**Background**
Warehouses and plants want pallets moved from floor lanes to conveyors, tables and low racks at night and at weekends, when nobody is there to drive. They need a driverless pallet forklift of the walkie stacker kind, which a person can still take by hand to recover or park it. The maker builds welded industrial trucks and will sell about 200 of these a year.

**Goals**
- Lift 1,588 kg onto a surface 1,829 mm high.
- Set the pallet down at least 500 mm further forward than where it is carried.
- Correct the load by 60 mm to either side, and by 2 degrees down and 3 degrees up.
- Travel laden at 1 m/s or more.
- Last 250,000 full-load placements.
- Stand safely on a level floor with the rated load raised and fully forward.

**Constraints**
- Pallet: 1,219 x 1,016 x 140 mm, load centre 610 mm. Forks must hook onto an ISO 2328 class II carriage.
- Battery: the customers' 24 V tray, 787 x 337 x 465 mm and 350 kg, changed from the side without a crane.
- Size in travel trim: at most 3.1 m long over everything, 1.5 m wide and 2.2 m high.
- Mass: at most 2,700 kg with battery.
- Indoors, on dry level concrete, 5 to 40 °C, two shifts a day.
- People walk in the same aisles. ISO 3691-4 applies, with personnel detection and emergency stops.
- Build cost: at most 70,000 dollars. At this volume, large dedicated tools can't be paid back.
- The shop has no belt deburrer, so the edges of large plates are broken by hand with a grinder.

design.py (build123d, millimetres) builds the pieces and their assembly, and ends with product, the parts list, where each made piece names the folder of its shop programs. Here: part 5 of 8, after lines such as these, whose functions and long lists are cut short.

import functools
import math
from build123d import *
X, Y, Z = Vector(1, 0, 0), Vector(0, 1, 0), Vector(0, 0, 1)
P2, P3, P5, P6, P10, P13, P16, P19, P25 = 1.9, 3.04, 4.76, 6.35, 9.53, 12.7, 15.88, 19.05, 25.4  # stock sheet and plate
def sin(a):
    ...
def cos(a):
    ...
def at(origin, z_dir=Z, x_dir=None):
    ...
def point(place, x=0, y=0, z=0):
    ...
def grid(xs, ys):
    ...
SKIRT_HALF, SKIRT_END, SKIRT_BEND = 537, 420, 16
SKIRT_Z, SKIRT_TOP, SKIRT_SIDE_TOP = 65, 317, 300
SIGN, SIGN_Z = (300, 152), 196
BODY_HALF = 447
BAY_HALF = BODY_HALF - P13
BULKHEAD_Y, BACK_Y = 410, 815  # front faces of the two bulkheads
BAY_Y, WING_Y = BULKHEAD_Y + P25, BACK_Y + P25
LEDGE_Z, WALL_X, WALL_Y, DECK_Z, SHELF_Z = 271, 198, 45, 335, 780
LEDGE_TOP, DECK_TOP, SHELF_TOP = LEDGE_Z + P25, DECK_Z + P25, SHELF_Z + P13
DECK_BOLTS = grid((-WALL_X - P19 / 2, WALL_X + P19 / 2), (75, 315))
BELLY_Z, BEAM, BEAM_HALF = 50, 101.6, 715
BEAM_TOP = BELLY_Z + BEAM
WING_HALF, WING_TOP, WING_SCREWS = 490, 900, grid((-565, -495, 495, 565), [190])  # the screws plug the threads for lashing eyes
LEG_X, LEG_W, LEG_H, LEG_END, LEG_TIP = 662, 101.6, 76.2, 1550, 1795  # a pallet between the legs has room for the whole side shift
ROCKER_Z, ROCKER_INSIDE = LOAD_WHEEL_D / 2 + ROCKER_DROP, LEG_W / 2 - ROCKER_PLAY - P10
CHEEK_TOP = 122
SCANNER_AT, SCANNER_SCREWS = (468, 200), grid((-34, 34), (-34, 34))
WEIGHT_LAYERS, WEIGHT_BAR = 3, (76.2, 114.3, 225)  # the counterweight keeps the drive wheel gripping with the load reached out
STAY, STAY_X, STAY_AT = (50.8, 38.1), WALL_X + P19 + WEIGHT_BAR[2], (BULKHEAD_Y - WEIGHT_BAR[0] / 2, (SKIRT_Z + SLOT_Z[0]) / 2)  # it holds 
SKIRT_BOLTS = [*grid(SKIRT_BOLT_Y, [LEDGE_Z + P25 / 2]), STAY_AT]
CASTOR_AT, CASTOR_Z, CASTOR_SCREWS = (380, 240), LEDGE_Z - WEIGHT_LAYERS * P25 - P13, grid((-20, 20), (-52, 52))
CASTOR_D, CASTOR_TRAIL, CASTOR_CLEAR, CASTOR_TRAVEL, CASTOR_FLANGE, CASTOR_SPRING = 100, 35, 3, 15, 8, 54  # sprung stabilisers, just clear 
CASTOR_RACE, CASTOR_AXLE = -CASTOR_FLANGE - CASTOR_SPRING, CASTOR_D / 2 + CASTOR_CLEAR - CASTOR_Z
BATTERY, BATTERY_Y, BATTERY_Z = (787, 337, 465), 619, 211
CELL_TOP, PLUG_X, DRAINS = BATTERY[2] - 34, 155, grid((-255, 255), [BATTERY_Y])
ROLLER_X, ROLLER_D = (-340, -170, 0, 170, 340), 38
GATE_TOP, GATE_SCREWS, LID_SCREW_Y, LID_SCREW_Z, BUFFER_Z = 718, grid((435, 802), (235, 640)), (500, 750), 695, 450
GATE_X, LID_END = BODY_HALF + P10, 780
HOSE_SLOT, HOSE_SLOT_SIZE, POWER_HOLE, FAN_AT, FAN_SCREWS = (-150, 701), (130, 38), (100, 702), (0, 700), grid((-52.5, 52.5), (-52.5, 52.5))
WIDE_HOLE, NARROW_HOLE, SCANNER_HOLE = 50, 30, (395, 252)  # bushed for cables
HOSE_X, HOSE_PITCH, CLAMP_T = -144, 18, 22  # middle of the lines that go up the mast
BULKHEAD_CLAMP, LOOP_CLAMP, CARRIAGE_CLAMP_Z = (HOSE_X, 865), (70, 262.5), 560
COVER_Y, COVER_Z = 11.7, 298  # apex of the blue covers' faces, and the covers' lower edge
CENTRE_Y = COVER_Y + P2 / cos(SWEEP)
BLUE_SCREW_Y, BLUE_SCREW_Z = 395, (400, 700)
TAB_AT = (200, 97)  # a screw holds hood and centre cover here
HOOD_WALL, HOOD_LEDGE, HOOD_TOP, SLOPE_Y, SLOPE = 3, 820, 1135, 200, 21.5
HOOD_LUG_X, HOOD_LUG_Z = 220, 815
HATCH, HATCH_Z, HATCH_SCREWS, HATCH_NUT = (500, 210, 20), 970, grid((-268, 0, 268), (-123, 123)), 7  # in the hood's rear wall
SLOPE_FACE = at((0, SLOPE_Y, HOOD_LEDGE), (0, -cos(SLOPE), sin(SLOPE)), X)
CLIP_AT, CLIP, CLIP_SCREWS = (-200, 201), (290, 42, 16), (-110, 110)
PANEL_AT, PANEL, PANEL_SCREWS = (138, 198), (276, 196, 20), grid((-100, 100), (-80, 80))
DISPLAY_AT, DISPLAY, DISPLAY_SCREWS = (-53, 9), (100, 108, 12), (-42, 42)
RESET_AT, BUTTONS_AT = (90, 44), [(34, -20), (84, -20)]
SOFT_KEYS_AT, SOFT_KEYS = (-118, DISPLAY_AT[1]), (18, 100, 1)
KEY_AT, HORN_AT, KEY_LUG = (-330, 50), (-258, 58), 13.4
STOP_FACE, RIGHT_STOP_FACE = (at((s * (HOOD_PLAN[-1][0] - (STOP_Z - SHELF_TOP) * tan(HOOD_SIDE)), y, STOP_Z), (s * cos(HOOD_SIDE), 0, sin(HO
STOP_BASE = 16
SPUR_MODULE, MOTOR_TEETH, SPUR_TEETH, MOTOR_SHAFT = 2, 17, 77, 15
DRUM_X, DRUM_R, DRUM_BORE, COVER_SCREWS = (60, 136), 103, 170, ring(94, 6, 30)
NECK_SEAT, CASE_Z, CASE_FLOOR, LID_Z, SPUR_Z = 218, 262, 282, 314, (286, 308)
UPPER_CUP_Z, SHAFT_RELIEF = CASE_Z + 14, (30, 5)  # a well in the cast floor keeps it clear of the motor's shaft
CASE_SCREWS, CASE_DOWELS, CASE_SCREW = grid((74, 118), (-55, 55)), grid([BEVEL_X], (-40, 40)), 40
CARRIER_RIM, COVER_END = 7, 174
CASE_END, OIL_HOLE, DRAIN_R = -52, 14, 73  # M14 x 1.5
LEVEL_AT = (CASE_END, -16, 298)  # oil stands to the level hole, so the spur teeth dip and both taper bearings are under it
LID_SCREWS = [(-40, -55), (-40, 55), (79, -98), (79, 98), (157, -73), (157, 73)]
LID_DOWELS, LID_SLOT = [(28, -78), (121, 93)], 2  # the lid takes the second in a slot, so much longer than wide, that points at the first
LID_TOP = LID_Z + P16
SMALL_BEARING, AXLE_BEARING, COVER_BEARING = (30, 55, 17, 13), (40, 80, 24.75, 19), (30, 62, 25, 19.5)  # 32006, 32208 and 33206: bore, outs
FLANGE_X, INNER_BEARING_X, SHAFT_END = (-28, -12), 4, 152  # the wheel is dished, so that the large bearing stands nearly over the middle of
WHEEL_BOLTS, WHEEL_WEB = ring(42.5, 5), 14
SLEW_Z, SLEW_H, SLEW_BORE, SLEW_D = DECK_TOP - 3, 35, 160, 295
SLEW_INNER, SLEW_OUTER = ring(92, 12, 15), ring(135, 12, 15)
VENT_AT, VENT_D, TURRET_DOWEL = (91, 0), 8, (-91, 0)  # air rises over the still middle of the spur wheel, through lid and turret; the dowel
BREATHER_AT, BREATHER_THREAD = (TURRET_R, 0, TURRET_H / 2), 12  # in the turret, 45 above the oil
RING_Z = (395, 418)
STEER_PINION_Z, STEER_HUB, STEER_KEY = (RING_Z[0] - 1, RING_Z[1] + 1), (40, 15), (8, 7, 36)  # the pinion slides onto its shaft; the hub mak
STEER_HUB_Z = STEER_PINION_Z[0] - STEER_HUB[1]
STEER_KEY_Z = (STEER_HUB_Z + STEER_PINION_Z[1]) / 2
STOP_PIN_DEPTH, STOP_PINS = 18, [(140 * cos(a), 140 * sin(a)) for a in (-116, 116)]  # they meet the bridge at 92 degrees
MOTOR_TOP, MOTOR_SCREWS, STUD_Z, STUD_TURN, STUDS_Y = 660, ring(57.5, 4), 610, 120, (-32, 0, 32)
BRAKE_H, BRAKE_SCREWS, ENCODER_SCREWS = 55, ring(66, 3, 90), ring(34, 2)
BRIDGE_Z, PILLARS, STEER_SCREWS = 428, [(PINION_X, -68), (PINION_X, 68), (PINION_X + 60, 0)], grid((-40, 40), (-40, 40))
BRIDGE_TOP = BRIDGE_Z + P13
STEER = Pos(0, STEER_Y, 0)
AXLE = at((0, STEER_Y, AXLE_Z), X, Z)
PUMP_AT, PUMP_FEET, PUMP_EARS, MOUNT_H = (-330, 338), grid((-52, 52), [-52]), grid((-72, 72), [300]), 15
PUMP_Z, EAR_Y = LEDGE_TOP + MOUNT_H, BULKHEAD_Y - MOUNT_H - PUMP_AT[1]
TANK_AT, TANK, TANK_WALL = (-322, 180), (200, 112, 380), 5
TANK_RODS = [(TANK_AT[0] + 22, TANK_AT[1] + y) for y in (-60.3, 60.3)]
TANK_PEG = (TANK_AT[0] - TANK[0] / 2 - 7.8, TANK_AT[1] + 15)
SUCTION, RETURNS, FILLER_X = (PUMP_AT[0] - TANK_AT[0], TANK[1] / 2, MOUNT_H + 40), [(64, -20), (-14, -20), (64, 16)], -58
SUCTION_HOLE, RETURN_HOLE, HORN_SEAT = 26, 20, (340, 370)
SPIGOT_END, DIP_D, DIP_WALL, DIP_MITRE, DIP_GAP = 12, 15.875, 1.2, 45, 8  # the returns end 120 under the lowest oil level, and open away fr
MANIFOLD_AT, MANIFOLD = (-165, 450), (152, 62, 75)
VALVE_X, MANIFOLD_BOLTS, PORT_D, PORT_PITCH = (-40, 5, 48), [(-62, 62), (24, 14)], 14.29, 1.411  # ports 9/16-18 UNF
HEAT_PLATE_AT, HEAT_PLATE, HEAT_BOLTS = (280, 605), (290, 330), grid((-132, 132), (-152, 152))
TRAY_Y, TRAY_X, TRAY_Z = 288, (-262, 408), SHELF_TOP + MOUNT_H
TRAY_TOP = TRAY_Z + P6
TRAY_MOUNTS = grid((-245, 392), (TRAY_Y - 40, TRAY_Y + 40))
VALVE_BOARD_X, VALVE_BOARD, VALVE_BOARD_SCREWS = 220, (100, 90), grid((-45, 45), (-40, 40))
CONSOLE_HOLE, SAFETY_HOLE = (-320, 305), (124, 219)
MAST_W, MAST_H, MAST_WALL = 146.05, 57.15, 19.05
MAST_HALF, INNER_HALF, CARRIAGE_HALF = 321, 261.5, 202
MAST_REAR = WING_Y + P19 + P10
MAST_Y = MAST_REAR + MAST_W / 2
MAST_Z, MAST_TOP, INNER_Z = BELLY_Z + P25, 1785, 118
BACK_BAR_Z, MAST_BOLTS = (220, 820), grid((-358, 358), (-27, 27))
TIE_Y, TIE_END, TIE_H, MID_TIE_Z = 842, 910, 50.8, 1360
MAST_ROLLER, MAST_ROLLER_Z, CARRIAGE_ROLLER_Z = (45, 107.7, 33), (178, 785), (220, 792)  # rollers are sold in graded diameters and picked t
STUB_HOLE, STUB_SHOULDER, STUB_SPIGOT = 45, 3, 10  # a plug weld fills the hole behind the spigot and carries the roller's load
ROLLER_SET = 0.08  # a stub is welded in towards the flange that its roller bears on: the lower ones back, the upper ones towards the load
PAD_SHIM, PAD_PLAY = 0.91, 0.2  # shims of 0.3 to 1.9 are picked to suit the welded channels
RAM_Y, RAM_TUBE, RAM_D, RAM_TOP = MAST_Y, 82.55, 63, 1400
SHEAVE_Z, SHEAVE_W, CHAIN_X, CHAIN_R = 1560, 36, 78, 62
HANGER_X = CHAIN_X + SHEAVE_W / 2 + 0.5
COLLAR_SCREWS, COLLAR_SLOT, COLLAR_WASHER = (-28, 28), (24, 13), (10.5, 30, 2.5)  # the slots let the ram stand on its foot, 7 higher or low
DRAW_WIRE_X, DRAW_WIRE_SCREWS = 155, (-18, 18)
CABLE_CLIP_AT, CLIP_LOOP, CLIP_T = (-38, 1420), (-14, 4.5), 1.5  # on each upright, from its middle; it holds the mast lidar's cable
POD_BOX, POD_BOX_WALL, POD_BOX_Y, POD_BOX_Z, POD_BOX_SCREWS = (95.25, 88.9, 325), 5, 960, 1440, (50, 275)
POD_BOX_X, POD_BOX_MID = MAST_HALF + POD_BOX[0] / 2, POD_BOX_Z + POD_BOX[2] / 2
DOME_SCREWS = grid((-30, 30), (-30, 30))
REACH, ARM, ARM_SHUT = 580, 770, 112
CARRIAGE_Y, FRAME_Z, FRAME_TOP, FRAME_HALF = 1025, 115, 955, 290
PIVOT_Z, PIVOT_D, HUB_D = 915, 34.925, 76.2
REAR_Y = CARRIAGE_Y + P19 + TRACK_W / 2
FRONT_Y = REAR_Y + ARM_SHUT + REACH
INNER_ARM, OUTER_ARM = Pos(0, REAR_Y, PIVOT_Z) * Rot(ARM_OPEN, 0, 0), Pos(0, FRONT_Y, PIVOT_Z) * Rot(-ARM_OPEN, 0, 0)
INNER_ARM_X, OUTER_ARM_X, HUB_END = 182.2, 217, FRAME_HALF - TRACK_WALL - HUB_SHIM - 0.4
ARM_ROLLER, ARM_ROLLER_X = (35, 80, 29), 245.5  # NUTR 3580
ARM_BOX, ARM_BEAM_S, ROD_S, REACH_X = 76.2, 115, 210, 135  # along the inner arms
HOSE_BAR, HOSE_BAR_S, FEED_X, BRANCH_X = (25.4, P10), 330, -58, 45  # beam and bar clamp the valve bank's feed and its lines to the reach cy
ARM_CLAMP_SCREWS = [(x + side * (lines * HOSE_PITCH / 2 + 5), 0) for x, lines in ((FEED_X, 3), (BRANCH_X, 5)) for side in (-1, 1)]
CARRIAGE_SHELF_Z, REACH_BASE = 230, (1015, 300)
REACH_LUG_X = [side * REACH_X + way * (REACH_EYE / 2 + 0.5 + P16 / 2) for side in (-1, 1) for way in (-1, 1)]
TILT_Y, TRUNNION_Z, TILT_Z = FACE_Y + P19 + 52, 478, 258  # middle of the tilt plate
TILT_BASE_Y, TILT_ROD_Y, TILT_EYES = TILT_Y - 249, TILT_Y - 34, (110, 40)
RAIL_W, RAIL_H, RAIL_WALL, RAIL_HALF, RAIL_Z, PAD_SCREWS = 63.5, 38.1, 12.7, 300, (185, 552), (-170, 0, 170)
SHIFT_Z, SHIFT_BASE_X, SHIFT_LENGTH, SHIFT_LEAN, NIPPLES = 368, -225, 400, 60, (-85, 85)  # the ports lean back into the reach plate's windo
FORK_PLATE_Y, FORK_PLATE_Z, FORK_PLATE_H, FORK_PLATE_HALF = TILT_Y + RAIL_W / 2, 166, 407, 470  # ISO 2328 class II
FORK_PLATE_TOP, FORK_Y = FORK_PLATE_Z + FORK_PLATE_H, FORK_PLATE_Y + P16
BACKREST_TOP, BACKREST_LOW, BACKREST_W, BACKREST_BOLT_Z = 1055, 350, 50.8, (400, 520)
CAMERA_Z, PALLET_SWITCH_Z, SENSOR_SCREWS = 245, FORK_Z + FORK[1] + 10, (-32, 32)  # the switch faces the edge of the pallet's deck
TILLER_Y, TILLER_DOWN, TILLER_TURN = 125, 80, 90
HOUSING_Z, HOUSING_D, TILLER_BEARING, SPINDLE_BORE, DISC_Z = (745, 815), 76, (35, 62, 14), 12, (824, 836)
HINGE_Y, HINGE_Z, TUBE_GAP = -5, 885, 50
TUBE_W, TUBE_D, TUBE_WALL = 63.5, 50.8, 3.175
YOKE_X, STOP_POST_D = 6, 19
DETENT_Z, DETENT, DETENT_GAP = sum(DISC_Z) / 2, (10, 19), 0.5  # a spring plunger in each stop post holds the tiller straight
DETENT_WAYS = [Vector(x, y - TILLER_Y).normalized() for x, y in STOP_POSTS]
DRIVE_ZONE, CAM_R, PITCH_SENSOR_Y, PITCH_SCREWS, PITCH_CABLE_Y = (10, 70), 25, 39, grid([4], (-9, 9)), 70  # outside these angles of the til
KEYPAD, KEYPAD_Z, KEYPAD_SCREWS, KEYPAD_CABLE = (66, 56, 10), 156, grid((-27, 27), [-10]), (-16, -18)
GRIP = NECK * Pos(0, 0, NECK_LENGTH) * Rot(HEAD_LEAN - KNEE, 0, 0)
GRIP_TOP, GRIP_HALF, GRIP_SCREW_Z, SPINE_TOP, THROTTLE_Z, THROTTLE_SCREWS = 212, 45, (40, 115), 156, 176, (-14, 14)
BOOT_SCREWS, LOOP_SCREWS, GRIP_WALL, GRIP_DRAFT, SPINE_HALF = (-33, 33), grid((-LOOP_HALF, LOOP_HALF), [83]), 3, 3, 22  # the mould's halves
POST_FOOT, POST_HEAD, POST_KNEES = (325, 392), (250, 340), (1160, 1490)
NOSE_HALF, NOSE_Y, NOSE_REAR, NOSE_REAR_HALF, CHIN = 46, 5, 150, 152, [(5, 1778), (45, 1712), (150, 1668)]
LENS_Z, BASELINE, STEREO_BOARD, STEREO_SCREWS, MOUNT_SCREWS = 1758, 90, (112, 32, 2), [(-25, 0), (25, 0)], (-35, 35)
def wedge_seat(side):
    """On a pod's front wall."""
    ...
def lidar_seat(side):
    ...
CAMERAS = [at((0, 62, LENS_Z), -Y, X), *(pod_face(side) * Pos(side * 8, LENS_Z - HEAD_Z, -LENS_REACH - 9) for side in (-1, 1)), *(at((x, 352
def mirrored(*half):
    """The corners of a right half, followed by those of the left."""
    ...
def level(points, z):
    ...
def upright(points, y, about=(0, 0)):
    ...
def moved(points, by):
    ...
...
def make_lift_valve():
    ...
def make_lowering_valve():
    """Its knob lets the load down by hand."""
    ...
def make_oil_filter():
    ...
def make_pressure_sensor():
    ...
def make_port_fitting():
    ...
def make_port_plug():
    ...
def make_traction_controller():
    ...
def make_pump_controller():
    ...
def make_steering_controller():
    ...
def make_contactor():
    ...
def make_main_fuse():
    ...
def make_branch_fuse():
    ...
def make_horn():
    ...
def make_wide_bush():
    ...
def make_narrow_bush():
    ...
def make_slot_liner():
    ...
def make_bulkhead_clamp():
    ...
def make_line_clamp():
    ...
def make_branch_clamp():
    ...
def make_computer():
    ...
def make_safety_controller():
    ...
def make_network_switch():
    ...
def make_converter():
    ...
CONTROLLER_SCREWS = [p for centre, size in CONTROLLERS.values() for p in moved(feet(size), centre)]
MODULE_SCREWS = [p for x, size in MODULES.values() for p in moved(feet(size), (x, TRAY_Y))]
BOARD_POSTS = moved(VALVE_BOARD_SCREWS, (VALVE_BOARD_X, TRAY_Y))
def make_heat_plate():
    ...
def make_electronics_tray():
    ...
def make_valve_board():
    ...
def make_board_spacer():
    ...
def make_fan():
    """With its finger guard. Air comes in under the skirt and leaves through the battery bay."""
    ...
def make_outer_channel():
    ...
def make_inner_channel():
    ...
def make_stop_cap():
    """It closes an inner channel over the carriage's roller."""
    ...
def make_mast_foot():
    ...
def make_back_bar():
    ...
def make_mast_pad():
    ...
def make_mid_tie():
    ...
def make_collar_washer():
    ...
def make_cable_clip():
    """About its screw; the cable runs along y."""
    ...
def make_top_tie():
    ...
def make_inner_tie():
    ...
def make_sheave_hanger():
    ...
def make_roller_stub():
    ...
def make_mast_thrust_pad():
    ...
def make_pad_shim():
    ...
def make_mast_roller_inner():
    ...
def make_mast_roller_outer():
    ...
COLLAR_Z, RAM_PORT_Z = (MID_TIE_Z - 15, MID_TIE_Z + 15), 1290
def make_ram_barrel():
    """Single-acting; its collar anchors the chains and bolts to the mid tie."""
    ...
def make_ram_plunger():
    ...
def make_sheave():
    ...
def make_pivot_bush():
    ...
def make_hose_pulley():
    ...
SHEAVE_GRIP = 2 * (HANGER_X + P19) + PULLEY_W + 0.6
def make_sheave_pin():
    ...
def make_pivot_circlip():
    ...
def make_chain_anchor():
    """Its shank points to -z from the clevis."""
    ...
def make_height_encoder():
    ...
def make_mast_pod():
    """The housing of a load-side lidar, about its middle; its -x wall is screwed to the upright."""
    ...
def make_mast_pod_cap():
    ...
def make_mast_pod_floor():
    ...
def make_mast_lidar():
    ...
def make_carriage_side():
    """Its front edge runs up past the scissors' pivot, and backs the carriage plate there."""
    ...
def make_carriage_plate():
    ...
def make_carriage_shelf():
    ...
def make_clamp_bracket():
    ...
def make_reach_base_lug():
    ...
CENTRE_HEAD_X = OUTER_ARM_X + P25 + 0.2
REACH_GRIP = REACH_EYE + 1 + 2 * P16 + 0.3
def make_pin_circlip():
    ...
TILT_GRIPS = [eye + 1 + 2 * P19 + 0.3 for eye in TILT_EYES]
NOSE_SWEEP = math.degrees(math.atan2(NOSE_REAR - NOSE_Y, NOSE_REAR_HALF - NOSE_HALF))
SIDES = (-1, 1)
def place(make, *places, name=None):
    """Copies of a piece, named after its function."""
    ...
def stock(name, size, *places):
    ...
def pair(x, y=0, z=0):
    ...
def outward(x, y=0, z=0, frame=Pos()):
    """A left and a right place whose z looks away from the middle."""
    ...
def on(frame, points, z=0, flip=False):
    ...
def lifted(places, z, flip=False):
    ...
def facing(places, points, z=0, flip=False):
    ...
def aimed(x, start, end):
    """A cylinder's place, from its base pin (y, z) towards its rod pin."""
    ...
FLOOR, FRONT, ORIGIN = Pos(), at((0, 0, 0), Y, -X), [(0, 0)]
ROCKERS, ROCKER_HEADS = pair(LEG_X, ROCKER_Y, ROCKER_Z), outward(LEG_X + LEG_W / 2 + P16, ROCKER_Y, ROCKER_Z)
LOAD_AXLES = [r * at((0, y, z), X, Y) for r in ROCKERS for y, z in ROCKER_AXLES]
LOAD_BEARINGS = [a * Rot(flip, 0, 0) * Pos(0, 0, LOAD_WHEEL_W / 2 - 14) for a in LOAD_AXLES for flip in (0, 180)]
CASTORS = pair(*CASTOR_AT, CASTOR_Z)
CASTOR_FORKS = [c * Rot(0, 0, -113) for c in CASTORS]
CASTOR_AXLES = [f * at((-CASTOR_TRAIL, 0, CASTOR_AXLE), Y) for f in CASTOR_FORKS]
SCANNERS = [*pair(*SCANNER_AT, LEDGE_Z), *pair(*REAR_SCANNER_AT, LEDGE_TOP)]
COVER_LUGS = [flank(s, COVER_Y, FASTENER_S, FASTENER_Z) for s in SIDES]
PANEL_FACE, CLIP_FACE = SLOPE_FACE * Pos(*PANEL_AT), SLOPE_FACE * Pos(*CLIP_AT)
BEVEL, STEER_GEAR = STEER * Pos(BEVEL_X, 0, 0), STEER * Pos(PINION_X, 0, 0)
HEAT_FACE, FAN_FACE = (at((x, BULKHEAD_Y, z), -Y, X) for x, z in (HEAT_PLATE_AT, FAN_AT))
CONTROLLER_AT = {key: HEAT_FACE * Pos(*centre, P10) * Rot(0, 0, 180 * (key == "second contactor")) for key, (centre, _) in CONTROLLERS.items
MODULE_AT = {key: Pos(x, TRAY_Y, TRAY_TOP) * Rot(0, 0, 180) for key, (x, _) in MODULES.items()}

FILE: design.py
PUMP, TANK_BASE, BLOCK = Pos(*PUMP_AT, PUMP_Z), Pos(*TANK_AT, LEDGE_TOP), Pos(MANIFOLD_AT[0], BULKHEAD_Y, MANIFOLD_AT[1])
PUMP_SEATS = [*on(PUMP, PUMP_FEET), *(PUMP * at(p, -Y) for p in upright(PUMP_EARS, EAR_Y))]
MOUTHS = [BLOCK * at(mouth, -way) for mouth, way, _ in PORTS]
CLAMPS = [at((BULKHEAD_CLAMP[0], BACK_Y, BULKHEAD_CLAMP[1]), -Y, X), at((*LOOP_CLAMP, SHELF_Z), -Z, Y), at((HOSE_X, RAM_Y + CHAIN_R + CLAMP_T / 2, CARRIAGE_CLAMP_Z), -Y, X)]
SMALL_CUPS = [BEVEL * Pos(0, 0, NECK_SEAT), *lifted([BEVEL], UPPER_CUP_Z, True)]
AXLE_CUP, COVER_CUP = AXLE * Pos(0, 0, INNER_BEARING_X), *lifted([AXLE], SHAFT_END, True)
MAST_STUBS = [p for way, z in zip(SIDES, MAST_ROLLER_Z) for p in outward(INNER_HALF, MAST_Y + way * ROLLER_SET, z)]
CARRIAGE_STUBS = [p for way, z in zip(SIDES, CARRIAGE_ROLLER_Z) for p in outward(CARRIAGE_HALF, MAST_Y + way * ROLLER_SET, z)]
SHEAVES, SHEAVE_HEAD = outward(CHAIN_X, RAM_Y, SHEAVE_Z), [at((HANGER_X + P19, RAM_Y, SHEAVE_Z), X, Z)]
ANCHORS = [*pair(CHAIN_X, RAM_Y - CHAIN_R, COLLAR_Z[1]), *pair(CHAIN_X, RAM_Y + CHAIN_R, CARRIAGE_SHELF_Z + P25)]
ANCHOR_SEATS = [*pair(CHAIN_X, RAM_Y - CHAIN_R, COLLAR_Z[0]), *pair(CHAIN_X, RAM_Y + CHAIN_R, CARRIAGE_SHELF_Z)]
COLLAR_SEATS, CABLE_CLIPS = [at((x, TIE_Y - P13, MID_TIE_Z), -Y) for x in COLLAR_SCREWS], outward(MAST_HALF, MAST_Y + CABLE_CLIP_AT[0], CABLE_CLIP_AT[1])
DOMES = [at((s * POD_BOX_X, POD_BOX_Y, POD_BOX_Z), -Z, X) for s in SIDES]
HUBS = [*outward(HUB_END, frame=INNER_ARM), *outward(HUB_END, frame=OUTER_ARM)]
INNER_BOSSES, OUTER_BOSSES = outward(INNER_ARM_X + P25, 0, -ARM / 2, INNER_ARM), lifted(outward(OUTER_ARM_X, 0, -ARM / 2, OUTER_ARM), 0, True)
CENTRE_HEADS = outward(CENTRE_HEAD_X, 0, -ARM / 2, OUTER_ARM)
ARM_BARS = [INNER_ARM * at((0, ARM_BOX / 2, -s), Y, X) for s in (ARM_BEAM_S, HOSE_BAR_S)]
ARM_ROLLERS = [p for arm in (INNER_ARM, OUTER_ARM) for p in outward(ARM_ROLLER_X, 0, -ARM, arm)]
ROD_PIN = tuple(point(INNER_ARM, z=-ROD_S))[1:]
REACH_CYLINDERS = [aimed(s * REACH_X, REACH_BASE, ROD_PIN) * Rot(0, 0, 90 - 90 * s) for s in SIDES]  # the ports face inward
REACH_HEADS = lifted([p for pin in (REACH_BASE, ROD_PIN) for p in outward(REACH_X - REACH_GRIP / 2, *pin)], -0.15, True)
SHAFT_ENDS = [p for y in (REAR_Y, FRONT_Y) for p in outward(FRAME_HALF + 0.2, y, PIVOT_Z)]
TILT_CYLINDER, SHIFT_CYLINDER = at((0, TILT_BASE_Y, TILT_Z), Y, -X), at((SHIFT_BASE_X, TILT_Y, SHIFT_Z), X, Y)
TILT_HEADS = [at((grip / 2 - 0.15, y, TILT_Z), X, Y) for grip, y in zip(TILT_GRIPS, (TILT_BASE_Y, TILT_ROD_Y))]
SHIFT_HEADS = [at((SHIFT_BASE_X, TILT_Y - P25 / 2 - P25, SHIFT_Z), -Y, X), at((SHIFT_BASE_X + SHIFT_LENGTH, FORK_Y, SHIFT_Z), Y, X)]
RAILS = [at((0, TILT_Y, RAIL_Z[0]), X, Y), at((0, TILT_Y, RAIL_Z[1]), X, -Y)]
FORK_SENSORS = [at((0, FORK_Y, z), Y, -X) for z in (CAMERA_Z, PALLET_SWITCH_Z)]
BACKREST_Y = FORK_PLATE_Y + BACKREST_W / 2 - 7
TILLER, THROTTLE = Pos(0, TILLER_Y, 0), GRIP * Pos(0, 0, THROTTLE_Z)
TILLER_BEARINGS = [TILLER * Pos(0, 0, z) for z in (HOUSING_Z[0], HOUSING_Z[1] - TILLER_BEARING[2])]
DETENTS = [TILLER * at(Z * DETENT_Z, way, Z) for way in DETENT_WAYS]
HINGE_HEAD = [at((TUBE_W / 2, HINGE_Y, HINGE_Z), X, Y)]
PITCH_SENSOR, KEYPAD_FACE = at((YOKE_X + P16, HINGE_Y + PITCH_SENSOR_Y, HINGE_Z), X, Y), GRIP * at((0, 35, KEYPAD_Z), Y, X)
BUTTERFLIES = [THROTTLE * at((s * (GRIP_HALF + 1), 0, 0), X * s, Y * s) for s in SIDES]
HOOD_SEATS = [*pair(*TAB_AT, HOOD_LEDGE), *on(hood_rear(HOOD_LUG_Z), mirrored((HOOD_LUG_X, 0)))]
GRIP_SEATS = [GRIP * at((0, s * (SPINE_HALF + GRIP_WALL), z), Y * s) for z in GRIP_SCREW_Z for s in SIDES]
WEDGES, LIDARS = [wedge_seat(s) for s in SIDES], [lidar_seat(s) for s in SIDES]
CHEEKS = [Plane((s * NOSE_HALF, NOSE_Y, 0), (s * cos(NOSE_SWEEP), sin(NOSE_SWEEP), 0), (sin(NOSE_SWEEP), -s * cos(NOSE_SWEEP), 0)).offset(s).location for s in SIDES]

if __name__ == "__main__":
    assembly = Compound(children=[
        *place(make_rear_bulkhead, Pos(0, BACK_Y, 0)),  # Rear bulkhead
        *place(make_front_bulkhead, Pos(0, BULKHEAD_Y, 0)),  # Front bulkhead
        *place(make_side_plate, *pair(BAY_HALF + P13 / 2)),  # Side plate
        *place(make_cross_beam, at((-BEAM_HALF, BACK_Y - BEAM / 2, BELLY_Z + BEAM / 2), X, Y)),  # Cross beam
        *place(make_beam_cap, *outward(BEAM_HALF, BACK_Y - BEAM / 2, BELLY_Z + BEAM / 2)),  # Beam cap
        *place(make_battery_floor, Pos(0, 0, BEAM_TOP)),  # Battery floor
        *place(make_belly_plate, Pos(0, 0, SKIRT_Z)),  # Belly plate
        *place(make_belly_weight, *(Pos(0, 0, SKIRT_Z + P25 + k * P19) for k in range(3))),  # Belly weight
        *place(make_roller_rail, *(Pos(0, BATTERY_Y + s * (BATTERY[1] + P6 + 4) / 2, 0) for s in SIDES)),  # Roller rail
        *place(make_bay_wall, *pair(WALL_X + P19 / 2)),  # Bay wall
        *place(make_left_ledge, Pos(0, 0, LEDGE_Z)),  # Left ledge
        *place(make_right_ledge, Pos(0, 0, LEDGE_Z)),  # Right ledge
        *place(make_castor_plate, *(Pos(0, 0, CASTOR_Z + P13 / 2) * Rot(0, a, 0) for a in (180, 0))),  # Castor plate
        *place(make_weight_plate, *(Pos(0, 0, LEDGE_Z - (k - 0.5) * P25) * Rot(0, a, 0) for k in range(WEIGHT_LAYERS, 0, -1) for a in (180, 0))),  # Weight plate
        *place(make_weight_bar, *outward(WALL_X + P19, BULKHEAD_Y - WEIGHT_BAR[0] / 2, CASTOR_Z - WEIGHT_BAR[1] / 2)),  # Weight bar
        *place(make_skirt_stay, *outward(STAY_X, *STAY_AT)),  # Skirt stay
        *place(make_scanner_shelf, *SCANNERS[2:]),  # Scanner shelf
        *place(make_cover_lug, *lifted(COVER_LUGS, 2 * P2)),  # Cover lug
        *place(make_top_shelf, Pos(0, 0, SHELF_Z)),  # Top shelf
        *place(make_hood_lug, *pair(HOOD_LUG_X)),  # Hood lug
        *place(make_leg, *(at((s * LEG_X, WING_Y, BELLY_Z + LEG_H / 2), Y, X) for s in SIDES)),  # Leg
        *place(make_leg_gusset, *pair(LEG_X, WING_Y, BELLY_Z + LEG_H)),  # Leg gusset
        *place(make_leg_strap, *(Pos(0, 0, BELLY_Z - P16 / 2) * Rot(0, a, 0) for a in (180, 0))),  # Leg strap
        *stock("Wing screw", "ISO7380 M10x16", *(at(p, -Y) for p in upright(WING_SCREWS, BACK_Y))),  # Wing screw
        *place(make_wheel_cheek, *(p for s in SIDES for p in pair(LEG_X + s * (LEG_W + P16) / 2))),  # Wheel cheek
        *place(make_wheel_guard, *pair(LEG_X, 0, CHEEK_TOP - P10)),  # Wheel guard
        *place(make_rocker_plate, *(r * p for r in ROCKERS for p in pair(ROCKER_INSIDE + P10 / 2))),  # Rocker plate
        *place(make_rocker_bush, *lifted([p for r in ROCKERS for p in outward(ROCKER_INSIDE + P10, frame=r)], -10)),  # Rocker bush
        *place(make_rocker_pin, *ROCKER_HEADS),  # Rocker pin
        *place(make_pin_circlip, *clip_on(ROCKER_HEADS, ROCKER_GRIP), name="Rocker circlip"),  # Rocker circlip
        *place(make_load_wheel, *LOAD_AXLES),  # Load wheel
        *place(make_load_bearing_outer, *LOAD_BEARINGS),  # Load bearing outer
        *place(make_load_bearing_inner, *LOAD_BEARINGS),  # Load bearing inner
        *place(make_wheel_spacer, *lifted(LOAD_BEARINGS, 14)),  # Wheel spacer
        *place(make_load_axle, *LOAD_AXLES),  # Load axle
        *place(make_castor_top, *CASTORS),  # Castor top
        *place(make_castor_plunger, *CASTORS),  # Castor plunger
        *place(make_castor_spring, *lifted(CASTORS, CASTOR_RACE)),  # Castor spring
        *place(make_castor_fork, *CASTOR_FORKS),  # Castor fork
        *place(make_castor_wheel, *CASTOR_AXLES),  # Castor wheel
        *stock("Castor screw", "ISO4017 M10x20", *facing(CASTORS, CASTOR_SCREWS, -CASTOR_FLANGE, True)),  # Castor screw
        *place(make_safety_scanner, *SCANNERS),  # Safety scanner
        *stock("Scanner screw", "ISO10642 M6x35", *facing(SCANNERS, SCANNER_SCREWS, P25)),  # Scanner screw
        *place(make_skirt, FRONT),  # Skirt
        *stock("Skirt screw", "ISO7380 M10x30", *(p for y, z in SKIRT_BOLTS for p in outward(SKIRT_HALF, y, z))),  # Skirt screw
        *place(make_warning_sign, at((0, 0, SIGN_Z), -Y, X)),  # Warning sign
        *place(make_battery_roller, *(at((x, BATTERY_Y, BATTERY_Z - ROLLER_D / 2), Y) for x in ROLLER_X)),  # Battery roller
        *place(make_battery, Pos(0, BATTERY_Y, BATTERY_Z)),  # Battery
        *place(make_battery_plug, Pos(PLUG_X, BATTERY_Y, BATTERY_Z + CELL_TOP)),  # Battery plug
        *place(make_battery_gate, *pair(BODY_HALF + P10 / 2)),  # Battery gate
        *place(make_battery_buffer, *lifted(outward(BODY_HALF, BATTERY_Y, BUFFER_Z), 0, True)),  # Battery buffer
        *stock("Gate screw", "ISO7380 M8x20", *(p for y, z in GATE_SCREWS for p in outward(GATE_X, y, z))),  # Gate screw
        *place(make_battery_lid, at((0, 0, GATE_TOP + P3), -Z, -X)),  # Battery lid
        *stock("Battery lid screw", "ISO7380 M6x12", *(p for y in LID_SCREW_Y for p in outward(GATE_X + P3, y, LID_SCREW_Z))),  # Battery lid screw

        *place(make_left_cover, flank(-1, COVER_Y)),  # Left cover
        *place(make_right_cover, flank(1, COVER_Y)),  # Right cover
        *stock("Cover front screw", "ISO4762 M8x16", *lifted(COVER_LUGS, 0, True)),  # Cover front screw
        *stock("Cover side screw", "ISO7380 M6x12", *(p for z in BLUE_SCREW_Z for p in outward(BODY_HALF + P2, BLUE_SCREW_Y, z))),  # Cover side screw
        *place(make_centre_cover, Pos(0, CENTRE_Y, 0) * FRONT),  # Centre cover
        *place(make_clinch_nut, *on(FLOOR, mirrored(TAB_AT), SHELF_Z - P2, True)),  # Clinch nut
        *place(make_hood, Pos(0, 0, SHELF_TOP)),  # Hood
        *place(make_hood_spacer, *pair(*TAB_AT, SHELF_TOP)),  # Hood spacer
        *stock("Hood washer", "ISO7089 M6", *HOOD_SEATS),  # Hood washer
        *stock("Hood screw", "ISO7380 M6x50", *lifted(HOOD_SEATS[:2], WASHER[2])),  # Hood screw
        *stock("Hood rear screw", "ISO7380 M6x16", *lifted(HOOD_SEATS[2:], WASHER[2])),  # Hood rear screw
        *place(make_hatch_nut, *on(hood_rear(HATCH_Z), HATCH_SCREWS)),  # Hatch nut
        *place(make_hatch_cover, *lifted([hood_rear(HATCH_Z)], 1)),  # Hatch cover
        *stock("Hatch screw", "ISO7380 M5x16", *on(hood_rear(HATCH_Z), HATCH_SCREWS, 1 + P2)),  # Hatch screw
        *place(make_document_clip, CLIP_FACE),  # Document clip
        *stock("Clip insert", "INSERT M5x8", *on(CLIP_FACE, grid(CLIP_SCREWS, [0]), 0, True)),  # Clip insert
        *stock("Clip screw", "ISO7380 M5x10", *on(CLIP_FACE, grid(CLIP_SCREWS, [0]), -HOOD_WALL, True)),  # Clip screw
        *place(make_control_panel, PANEL_FACE),  # Control panel
        *stock("Panel insert", "INSERT M5x8", *on(PANEL_FACE, PANEL_SCREWS, 0, True)),  # Panel insert
        *stock("Panel screw", "ISO7380 M5x10", *on(PANEL_FACE, PANEL_SCREWS, -HOOD_WALL, True)),  # Panel screw
        *place(make_display, PANEL_FACE * Pos(*DISPLAY_AT, PANEL[2] - DISPLAY[2])),  # Display
        *stock("Display screw", "ISO7380 M3x8", *on(PANEL_FACE, moved(grid([0], DISPLAY_SCREWS), DISPLAY_AT), PANEL[2] - DISPLAY[2] - 3, True)),  # Display screw
        *place(make_soft_keys, PANEL_FACE * Pos(*SOFT_KEYS_AT, PANEL[2])),  # Soft keys
        *place(make_reset_surround, PANEL_FACE * Pos(*RESET_AT, PANEL[2])),  # Reset surround
        *place(make_reset_button, PANEL_FACE * Pos(*RESET_AT, PANEL[2] + 1)),  # Reset button
        *place(make_push_button, *on(PANEL_FACE, BUTTONS_AT, PANEL[2]), *on(SLOPE_FACE, [HORN_AT])),  # Push button
        *place(make_key_switch, SLOPE_FACE * Pos(*KEY_AT)),  # Key switch
        *place(make_stop_base, STOP_FACE),  # Stop base
        *place(make_stop_button, STOP_FACE * Pos(0, 0, STOP_BASE), RIGHT_STOP_FACE),  # Stop button
        *place(make_switch_nut, *on(PANEL_FACE, [RESET_AT, *BUTTONS_AT], PANEL[2] - 3, True), *on(SLOPE_FACE, [HORN_AT, KEY_AT], -HOOD_WALL, True), *lifted([STOP_FACE, RIGHT_STOP_FACE], -HOOD_WALL, True)),  # Switch nut

        *place(make_drive_deck, STEER * Pos(0, 0, DECK_Z)),  # Drive deck
        *stock("Deck bolt", "ISO4762 M12x45", *on(FLOOR, DECK_BOLTS, DECK_TOP)),  # Deck bolt
        *place(make_slewing_outer_ring, STEER * Pos(0, 0, SLEW_Z)),  # Slewing outer ring
        *place(make_slewing_inner_ring, STEER * Pos(0, 0, SLEW_Z)),  # Slewing inner ring
        *stock("Slewing screw", "ISO4762 M10x45", *on(STEER, SLEW_OUTER, SLEW_Z + SLEW_H - 11)),  # Slewing screw
        *place(make_turret, STEER * Pos(0, 0, LID_TOP)),  # Turret
        *stock("Turret dowel", "ISO8734 8x24", *on(STEER, [TURRET_DOWEL], LID_TOP - 12)),  # Turret dowel
        *place(make_case_lid, STEER * Pos(0, 0, LID_Z)),  # Case lid
        *place(make_ring_gear, STEER * Pos(0, 0, RING_Z[0])),  # Ring gear
        *stock("Ring gear screw", "ISO4762 M10x100", *on(STEER, SLEW_INNER, RING_Z[1])),  # Ring gear screw
        *stock("Steering stop", "ISO8734 10x40", *on(STEER, STOP_PINS, RING_Z[1] - STOP_PIN_DEPTH)),  # Steering stop
        *place(make_traction_motor, STEER),  # Traction motor
        *place(make_traction_rotor, STEER),  # Traction rotor
        *stock("Motor screw", "ISO10642 M8x30", *on(STEER, MOTOR_SCREWS, LID_Z, True)),  # Motor screw
        *place(make_motor_key, STEER * at((MOTOR_SHAFT / 2 - 3, 0, sum(SPUR_Z) / 2), X, Z)),  # Motor key
        *place(make_motor_pinion, STEER * Pos(0, 0, SPUR_Z[0])),  # Motor pinion
        *place(make_motor_circlip, *clip_on([STEER * Pos(0, 0, SPUR_Z[0])], 0)),  # Motor circlip
        *place(make_gear_key, *(p * at((8.5, 0, z), X, Z) for p, z in ((STEER, MOTOR_TOP + 13), (BEVEL, sum(SPUR_Z) / 2)))),  # Gear key
        *place(make_brake_disc, STEER * Pos(0, 0, MOTOR_TOP)),  # Brake disc
        *place(make_brake, STEER * Pos(0, 0, MOTOR_TOP)),  # Brake
        *stock("Brake screw", "ISO4762 M6x65", *on(STEER, BRAKE_SCREWS, MOTOR_TOP + BRAKE_H)),  # Brake screw
        *place(make_rotor_magnet, STEER * Pos(0, 0, MOTOR_TOP + BRAKE_H)),  # Rotor magnet
        *place(make_traction_encoder, STEER * Pos(0, 0, MOTOR_TOP + BRAKE_H)),  # Traction encoder
        *stock("Encoder screw", "ISO4762 M4x12", *on(STEER, ENCODER_SCREWS, MOTOR_TOP + BRAKE_H + 4)),  # Encoder screw
        *place(make_bevel_case, STEER),  # Bevel case
        *place(make_spur_case, STEER),  # Spur case
        *place(make_case_screw, *on(STEER, CASE_SCREWS, CASE_FLOOR)),  # Case screw
        *stock("Flange dowel", "ISO8734 8x24", *on(STEER, CASE_DOWELS, CASE_Z - 12)),  # Flange dowel
        *stock("Case dowel", "ISO8734 8x24", *on(STEER, LID_DOWELS, LID_Z - 12)),  # Case dowel
        *stock("Case lid screw", "ISO4762 M10x65", *on(STEER, LID_SCREWS, CASE_Z, True)),  # Case lid screw
        *place(make_bevel_shaft, BEVEL),  # Bevel shaft
        *place(make_bearing_shim, *SMALL_CUPS),  # Bearing shim
        *place(make_small_cup, *SMALL_CUPS),  # Small cup
        *place(make_small_cone, *SMALL_CUPS),  # Small cone
        *place(make_pinion_spacer, BEVEL * Pos(0, 0, NECK_SEAT + SMALL_BEARING[2])),  # Pinion spacer
        *place(make_gear_spacer, BEVEL * Pos(0, 0, UPPER_CUP_Z)),  # Gear spacer
        *place(make_spur_wheel, BEVEL * Pos(0, 0, SPUR_Z[0])),  # Spur wheel
        *place(make_gear_circlip, *clip_on([*lifted([BEVEL], SPUR_Z[1], True), STEER_GEAR * Pos(0, 0, STEER_HUB_Z)], 0)),  # Gear circlip
        *place(make_axle_carrier, AXLE),  # Axle carrier
        *stock("Carrier screw", "ISO10642 M8x20", *on(AXLE, COVER_SCREWS, DRUM_X[0] - CARRIER_RIM, True)),  # Carrier screw
        *place(make_shaft_seal, AXLE * Pos(0, 0, FLANGE_X[1] + 4)),  # Shaft seal
        *place(make_crown_shim, AXLE_CUP),  # Crown shim

        *place(make_axle_cup, AXLE_CUP),  # Axle cup
        *place(make_axle_cone, AXLE_CUP),  # Axle cone
        *place(make_wheel_shaft, AXLE),  # Wheel shaft
        *place(make_shaft_key, AXLE * at((13, 0, SHAFT_KEY_AT), X, Z)),  # Shaft key
        *place(make_crown_wheel, AXLE),  # Crown wheel
        *place(make_cover_cone, COVER_CUP),  # Cover cone
        *place(make_cover_cup, COVER_CUP),  # Cover cup
        *place(make_cover_shim, COVER_CUP),  # Cover shim
        *place(make_shaft_washer, AXLE * Pos(0, 0, SHAFT_END)),  # Shaft washer
        *stock("Shaft bolt", "ISO4017 M12x25", AXLE * Pos(0, 0, SHAFT_END + 6)),  # Shaft bolt
        *place(make_axle_cover, AXLE),  # Axle cover
        *stock("Axle cover screw", "ISO10642 M8x25", *on(AXLE, COVER_SCREWS, DRUM_X[1] + 10)),  # Axle cover screw
        *place(make_oil_plug, AXLE * Pos(0, 0, COVER_END)),  # Oil plug
        *place(make_taper_plug, STEER * at(Vector(LEVEL_AT) + X, -X), AXLE * Pos(-DRAIN_R, 0, DRUM_X[1] + 10)),  # Taper plug
        *place(make_breather, STEER * at(Vector(BREATHER_AT) + Z * LID_TOP - X, X)),  # Breather
        *place(make_drive_hub, AXLE),  # Drive hub
        *place(make_drive_tyre, AXLE),  # Drive tyre
        *stock("Wheel bolt", "ISO4017 M12x30", *on(AXLE, WHEEL_BOLTS, FLANGE_X[0] - WHEEL_WEB, True)),  # Wheel bolt
        *place(make_steering_pillar, *on(STEER, PILLARS, DECK_TOP)),  # Steering pillar
        *place(make_steering_bridge, STEER_GEAR * Pos(0, 0, BRIDGE_Z)),  # Steering bridge
        *stock("Pillar screw", "ISO4762 M10x100", *on(STEER, PILLARS, BRIDGE_TOP)),  # Pillar screw
        *place(make_steering_motor, STEER_GEAR * Pos(0, 0, BRIDGE_TOP)),  # Steering motor
        *place(make_steering_shaft, STEER_GEAR * Pos(0, 0, BRIDGE_TOP)),  # Steering shaft
        *stock("Steering motor screw", "ISO4762 M8x25", *on(STEER_GEAR, STEER_SCREWS, BRIDGE_TOP + 12)),  # Steering motor screw
        *place(make_steering_key, STEER_GEAR * at((8.5, 0, STEER_KEY_Z), X, Z)),  # Steering key
        *place(make_steering_pinion, STEER_GEAR * Pos(0, 0, STEER_PINION_Z[0])),  # Steering pinion

        *place(make_rubber_mount, *lifted(PUMP_SEATS, -MOUNT_H), *on(FLOOR, TRAY_MOUNTS, SHELF_TOP)),  # Rubber mount
        *place(make_power_pack, PUMP),  # Power pack
        *stock("Mount screw", "ISO4762 M6x14", *lifted(PUMP_SEATS, 6), *on(FLOOR, TRAY_MOUNTS, TRAY_TOP)),  # Mount screw
        *place(make_oil_tank, TANK_BASE),  # Oil tank
        *place(make_filler_cap, TANK_BASE * Pos(FILLER_X, 0, TANK[2])),  # Filler cap
        *place(make_suction_spigot, TANK_BASE * at(SUCTION, Y)),  # Suction spigot
        *place(make_return_spigot, *on(TANK_BASE, RETURNS, TANK[2])),  # Return spigot
        *place(make_dip_tube, *(TANK_BASE * at(p, -Z, -X) for p in level(RETURNS, TANK[2] - SPIGOT_END))),  # Dip tube
        *stock("Tank rod", "ROD M8x420", *on(FLOOR, TANK_RODS, LEDGE_TOP + TANK[2] + 18)),  # Tank rod
        *place(make_tank_strap, Pos(TANK_RODS[0][0], TANK_AT[1], LEDGE_TOP + TANK[2])),  # Tank strap
        *stock("Tank nut", "ISO4032 M8", *on(FLOOR, TANK_RODS, LEDGE_TOP + TANK[2] + P6)),  # Tank nut
        *place(make_tank_peg, Pos(*TANK_PEG, LEDGE_TOP)),  # Tank peg
        *stock("Tank peg screw", "ISO4762 M6x35", Pos(*TANK_PEG, LEDGE_TOP + 25)),  # Tank peg screw
        *place(make_manifold, BLOCK),  # Manifold
        *stock("Manifold bolt", "ISO4762 M8x75", *(BLOCK * at(p, -Y) for p in upright(MANIFOLD_BOLTS, -MANIFOLD[1]))),  # Manifold bolt
        *place(make_relief_valve, BLOCK * Pos(*CAVITIES[0])),  # Relief valve
        *place(make_lift_valve, BLOCK * Pos(*CAVITIES[1])),  # Lift valve
        *place(make_lowering_valve, BLOCK * Pos(*CAVITIES[2])),  # Lowering valve
        *place(make_port_fitting, *(MOUTHS[k] for k in (1, 2, 3, 4))),  # Port fitting
        *place(make_oil_filter, MOUTHS[5]),  # Oil filter
        *place(make_pressure_sensor, MOUTHS[6]),  # Pressure sensor
        *place(make_port_plug, MOUTHS[0]),  # Port plug
        *place(make_heat_plate, HEAT_FACE),  # Heat plate
        *stock("Heat plate bolt", "ISO4762 M8x25", *on(HEAT_FACE, HEAT_BOLTS, P10)),  # Heat plate bolt
        *place(make_traction_controller, CONTROLLER_AT["traction"]),  # Traction controller
        *place(make_pump_controller, CONTROLLER_AT["pump"]),  # Pump controller
        *place(make_steering_controller, CONTROLLER_AT["steering"]),  # Steering controller
        *place(make_contactor, CONTROLLER_AT["contactor"], CONTROLLER_AT["second contactor"]),  # Contactor
        *place(make_main_fuse, CONTROLLER_AT["fuse"]),  # Main fuse
        *place(make_branch_fuse, CONTROLLER_AT["steering fuse"], name="Steering fuse"),  # Steering fuse
        *place(make_branch_fuse, CONTROLLER_AT["logic fuse"], name="Logic fuse"),  # Logic fuse
        *stock("Controller screw", "ISO4762 M5x12", *on(HEAT_FACE, CONTROLLER_SCREWS, P10 + 4)),  # Controller screw
        *place(make_fan, FAN_FACE),  # Fan
        *stock("Fan screw", "ISO4762 M4x35", *on(FAN_FACE, FAN_SCREWS, 25)),  # Fan screw
        *place(make_horn, at(upright([HORN_SEAT], BULKHEAD_Y)[0], -Y)),  # Horn
        *place(make_wide_bush, at(upright([POWER_HOLE], BULKHEAD_Y)[0], -Y), Pos(*CONSOLE_HOLE, SHELF_TOP)),  # Wide bush
        *place(make_narrow_bush, *pair(*SCANNER_HOLE, LEDGE_TOP), *lifted([*pair(*POST_FOOT, SHELF_Z), Pos(*SAFETY_HOLE, SHELF_Z)], 0, True)),  # Narrow bush
        *place(make_slot_liner, at(upright([HOSE_SLOT], BULKHEAD_Y)[0], -Y, X)),  # Slot liner
        *place(make_bulkhead_clamp, CLAMPS[0]),  # Bulkhead clamp
        *place(make_line_clamp, *CLAMPS[1:], *facing(ARM_BARS, [(FEED_X, 0)])),  # Line clamp
        *place(make_branch_clamp, *facing(ARM_BARS, [(BRANCH_X, 0)])),  # Branch clamp
        *stock("Clamp screw", "ISO4762 M6x30", *on(CLAMPS[0], clamp_screws(5), CLAMP_T), *facing(CLAMPS[1:], clamp_screws(3), CLAMP_T)),  # Clamp screw
        *stock("Arm clamp screw", "ISO4762 M6x30", *facing(ARM_BARS, ARM_CLAMP_SCREWS, CLAMP_T)),  # Arm clamp screw
        *place(make_electronics_tray, Pos(0, 0, TRAY_Z)),  # Electronics tray
        *place(make_computer, MODULE_AT["computer"]),  # Computer
        *place(make_safety_controller, MODULE_AT["safety"]),  # Safety controller
        *place(make_network_switch, MODULE_AT["switch"]),  # Network switch
        *place(make_converter, MODULE_AT["converter"]),  # Converter
        *stock("Module screw", "ISO4762 M5x10", *on(FLOOR, MODULE_SCREWS, TRAY_TOP + 4)),  # Module screw
        *place(make_board_spacer, *on(FLOOR, BOARD_POSTS, TRAY_TOP), *facing(CAMERAS, STEREO_SCREWS)),  # Board spacer
        *place(make_valve_board, Pos(VALVE_BOARD_X, TRAY_Y, TRAY_TOP + 5)),  # Valve board
        *stock("Valve board screw", "ISO4762 M3x12", *on(FLOOR, BOARD_POSTS, TRAY_TOP + 6.6)),  # Valve board screw

        *place(make_outer_channel, *(Pos(s * MAST_HALF, MAST_Y, MAST_Z) * Rot(0, 0, 90 * s) for s in SIDES)),  # Outer channel
        *place(make_mast_foot, Pos(0, 0, BELLY_Z)),  # Mast foot
        *place(make_mast_pad, *(p for z in BACK_BAR_Z for p in pair(MAST_HALF - MAST_H / 2, WING_Y + P19, z))),  # Mast pad
        *place(make_back_bar, *(Pos(0, WING_Y, z) for z in BACK_BAR_Z)),  # Back bar
        *stock("Mast bolt", "ISO4017 M16x40", *(at(p, Y) for z in BACK_BAR_Z for p in upright(MAST_BOLTS, WING_Y + P19, (0, z)))),  # Mast bolt
        *place(make_mid_tie, Pos(0, TIE_Y - P13, MID_TIE_Z) * FRONT),  # Mid tie
        *place(make_top_tie, Pos(0, TIE_Y - P13, MAST_TOP - TIE_H / 2) * FRONT),  # Top tie
        *place(make_inner_channel, *(Pos(s * INNER_HALF, MAST_Y, INNER_Z) * Rot(0, 0, 90 * s) for s in SIDES)),  # Inner channel
        *place(make_stop_cap, *pair(INNER_HALF - MAST_H / 2, MAST_Y, MAST_TOP)),  # Stop cap
        *place(make_inner_tie, Pos(0, MAST_REAR, INNER_Z + 65), Pos(0, MAST_REAR, MAST_TOP - 65)),  # Inner tie
        *place(make_sheave_hanger, *pair(HANGER_X + P19 / 2, RAM_Y, SHEAVE_Z)),  # Sheave hanger
        *place(make_roller_stub, *MAST_STUBS, *CARRIAGE_STUBS),  # Roller stub
        *place(make_mast_roller_inner, *lifted(MAST_STUBS + CARRIAGE_STUBS, STUB_SHOULDER)),  # Mast roller inner
        *place(make_mast_roller_outer, *lifted(MAST_STUBS + CARRIAGE_STUBS, STUB_SHOULDER)),  # Mast roller outer
        *place(make_pad_shim, *lifted(MAST_STUBS + CARRIAGE_STUBS, STUB_SHOULDER + MAST_ROLLER[2]), *lifted(ARM_ROLLERS, ARM_ROLLER[2])),  # Pad shim
        *place(make_mast_thrust_pad, *lifted(MAST_STUBS + CARRIAGE_STUBS, STUB_SHOULDER + MAST_ROLLER[2] + PAD_SHIM)),  # Mast thrust pad
        *place(make_ram_barrel, Pos(0, RAM_Y, 0)),  # Ram barrel
        *place(make_ram_plunger, Pos(0, RAM_Y, 0)),  # Ram plunger
        *place(make_collar_washer, *COLLAR_SEATS),  # Collar washer
        *stock("Collar screw", "ISO4762 M10x35", *lifted(COLLAR_SEATS, COLLAR_WASHER[2])),  # Collar screw
        *place(make_sheave, *SHEAVES),  # Sheave
        *place(make_pivot_bush, *lifted(SHEAVES, -15), *lifted(HUBS, -30)),  # Pivot bush
        *place(make_hose_pulley, at((-HANGER_X - P19 - 0.3, RAM_Y, SHEAVE_Z), -X, Y)),  # Hose pulley
        *place(make_sheave_pin, *SHEAVE_HEAD),  # Sheave pin
        *place(make_pivot_circlip, *clip_on(SHEAVE_HEAD, SHEAVE_GRIP), *clip_on(TILLER_BEARINGS[:1], 0)),  # Pivot circlip
        *place(make_chain_anchor, *ANCHORS),  # Chain anchor
        *stock("Anchor nut", "ISO4032 M16", *lifted(ANCHOR_SEATS, 0, True)),  # Anchor nut
        *stock("Anchor lock nut", "ISO4035 M16", *lifted(ANCHOR_SEATS, -HEXAGON[16][2], True)),  # Anchor lock nut
        *place(make_height_encoder, Pos(DRAW_WIRE_X, TIE_Y, MID_TIE_Z)),  # Height encoder
        *stock("Height encoder screw", "ISO4762 M6x20", *(at((DRAW_WIRE_X + x, TIE_Y - P13, MID_TIE_Z), -Y) for x in DRAW_WIRE_SCREWS)),  # Height encoder screw
        *place(make_mast_pod, *(at((s * POD_BOX_X, POD_BOX_Y, POD_BOX_MID), Z * s, X * s) for s in SIDES)),  # Mast pod
        *place(make_mast_pod_floor, *pair(POD_BOX_X, POD_BOX_Y, POD_BOX_Z)),  # Mast pod floor
        *place(make_mast_pod_cap, *pair(POD_BOX_X, POD_BOX_Y, POD_BOX_Z + POD_BOX[2] - P6)),  # Mast pod cap
        *stock("Mast pod screw", "ISO4762 M8x20", *(p for z in POD_BOX_SCREWS for p in outward(MAST_HALF + POD_BOX_WALL, MAST_Y, POD_BOX_Z + z))),  # Mast pod screw
        *place(make_mast_lidar, *DOMES),  # Mast lidar
        *stock("Mast lidar screw", "ISO4762 M4x10", *facing(DOMES, DOME_SCREWS, 4)),  # Mast lidar screw
        *place(make_cable_clip, *CABLE_CLIPS),  # Cable clip
        *stock("Cable clip screw", "ISO4017 M6x12", *lifted(CABLE_CLIPS, CLIP_T)),  # Cable clip screw

        *place(make_carriage_plate, Pos(0, CARRIAGE_Y, 0)),  # Carriage plate
        *place(make_carriage_side, *pair(CARRIAGE_HALF - P19 / 2)),  # Carriage side
        *place(make_carriage_shelf, Pos(0, 0, CARRIAGE_SHELF_Z)),  # Carriage shelf
        *place(make_clamp_bracket, Pos(CLAMPS[2].position)),  # Clamp bracket
        *place(make_reach_base_lug, *(Pos(x, *REACH_BASE) for x in REACH_LUG_X)),  # Reach base lug
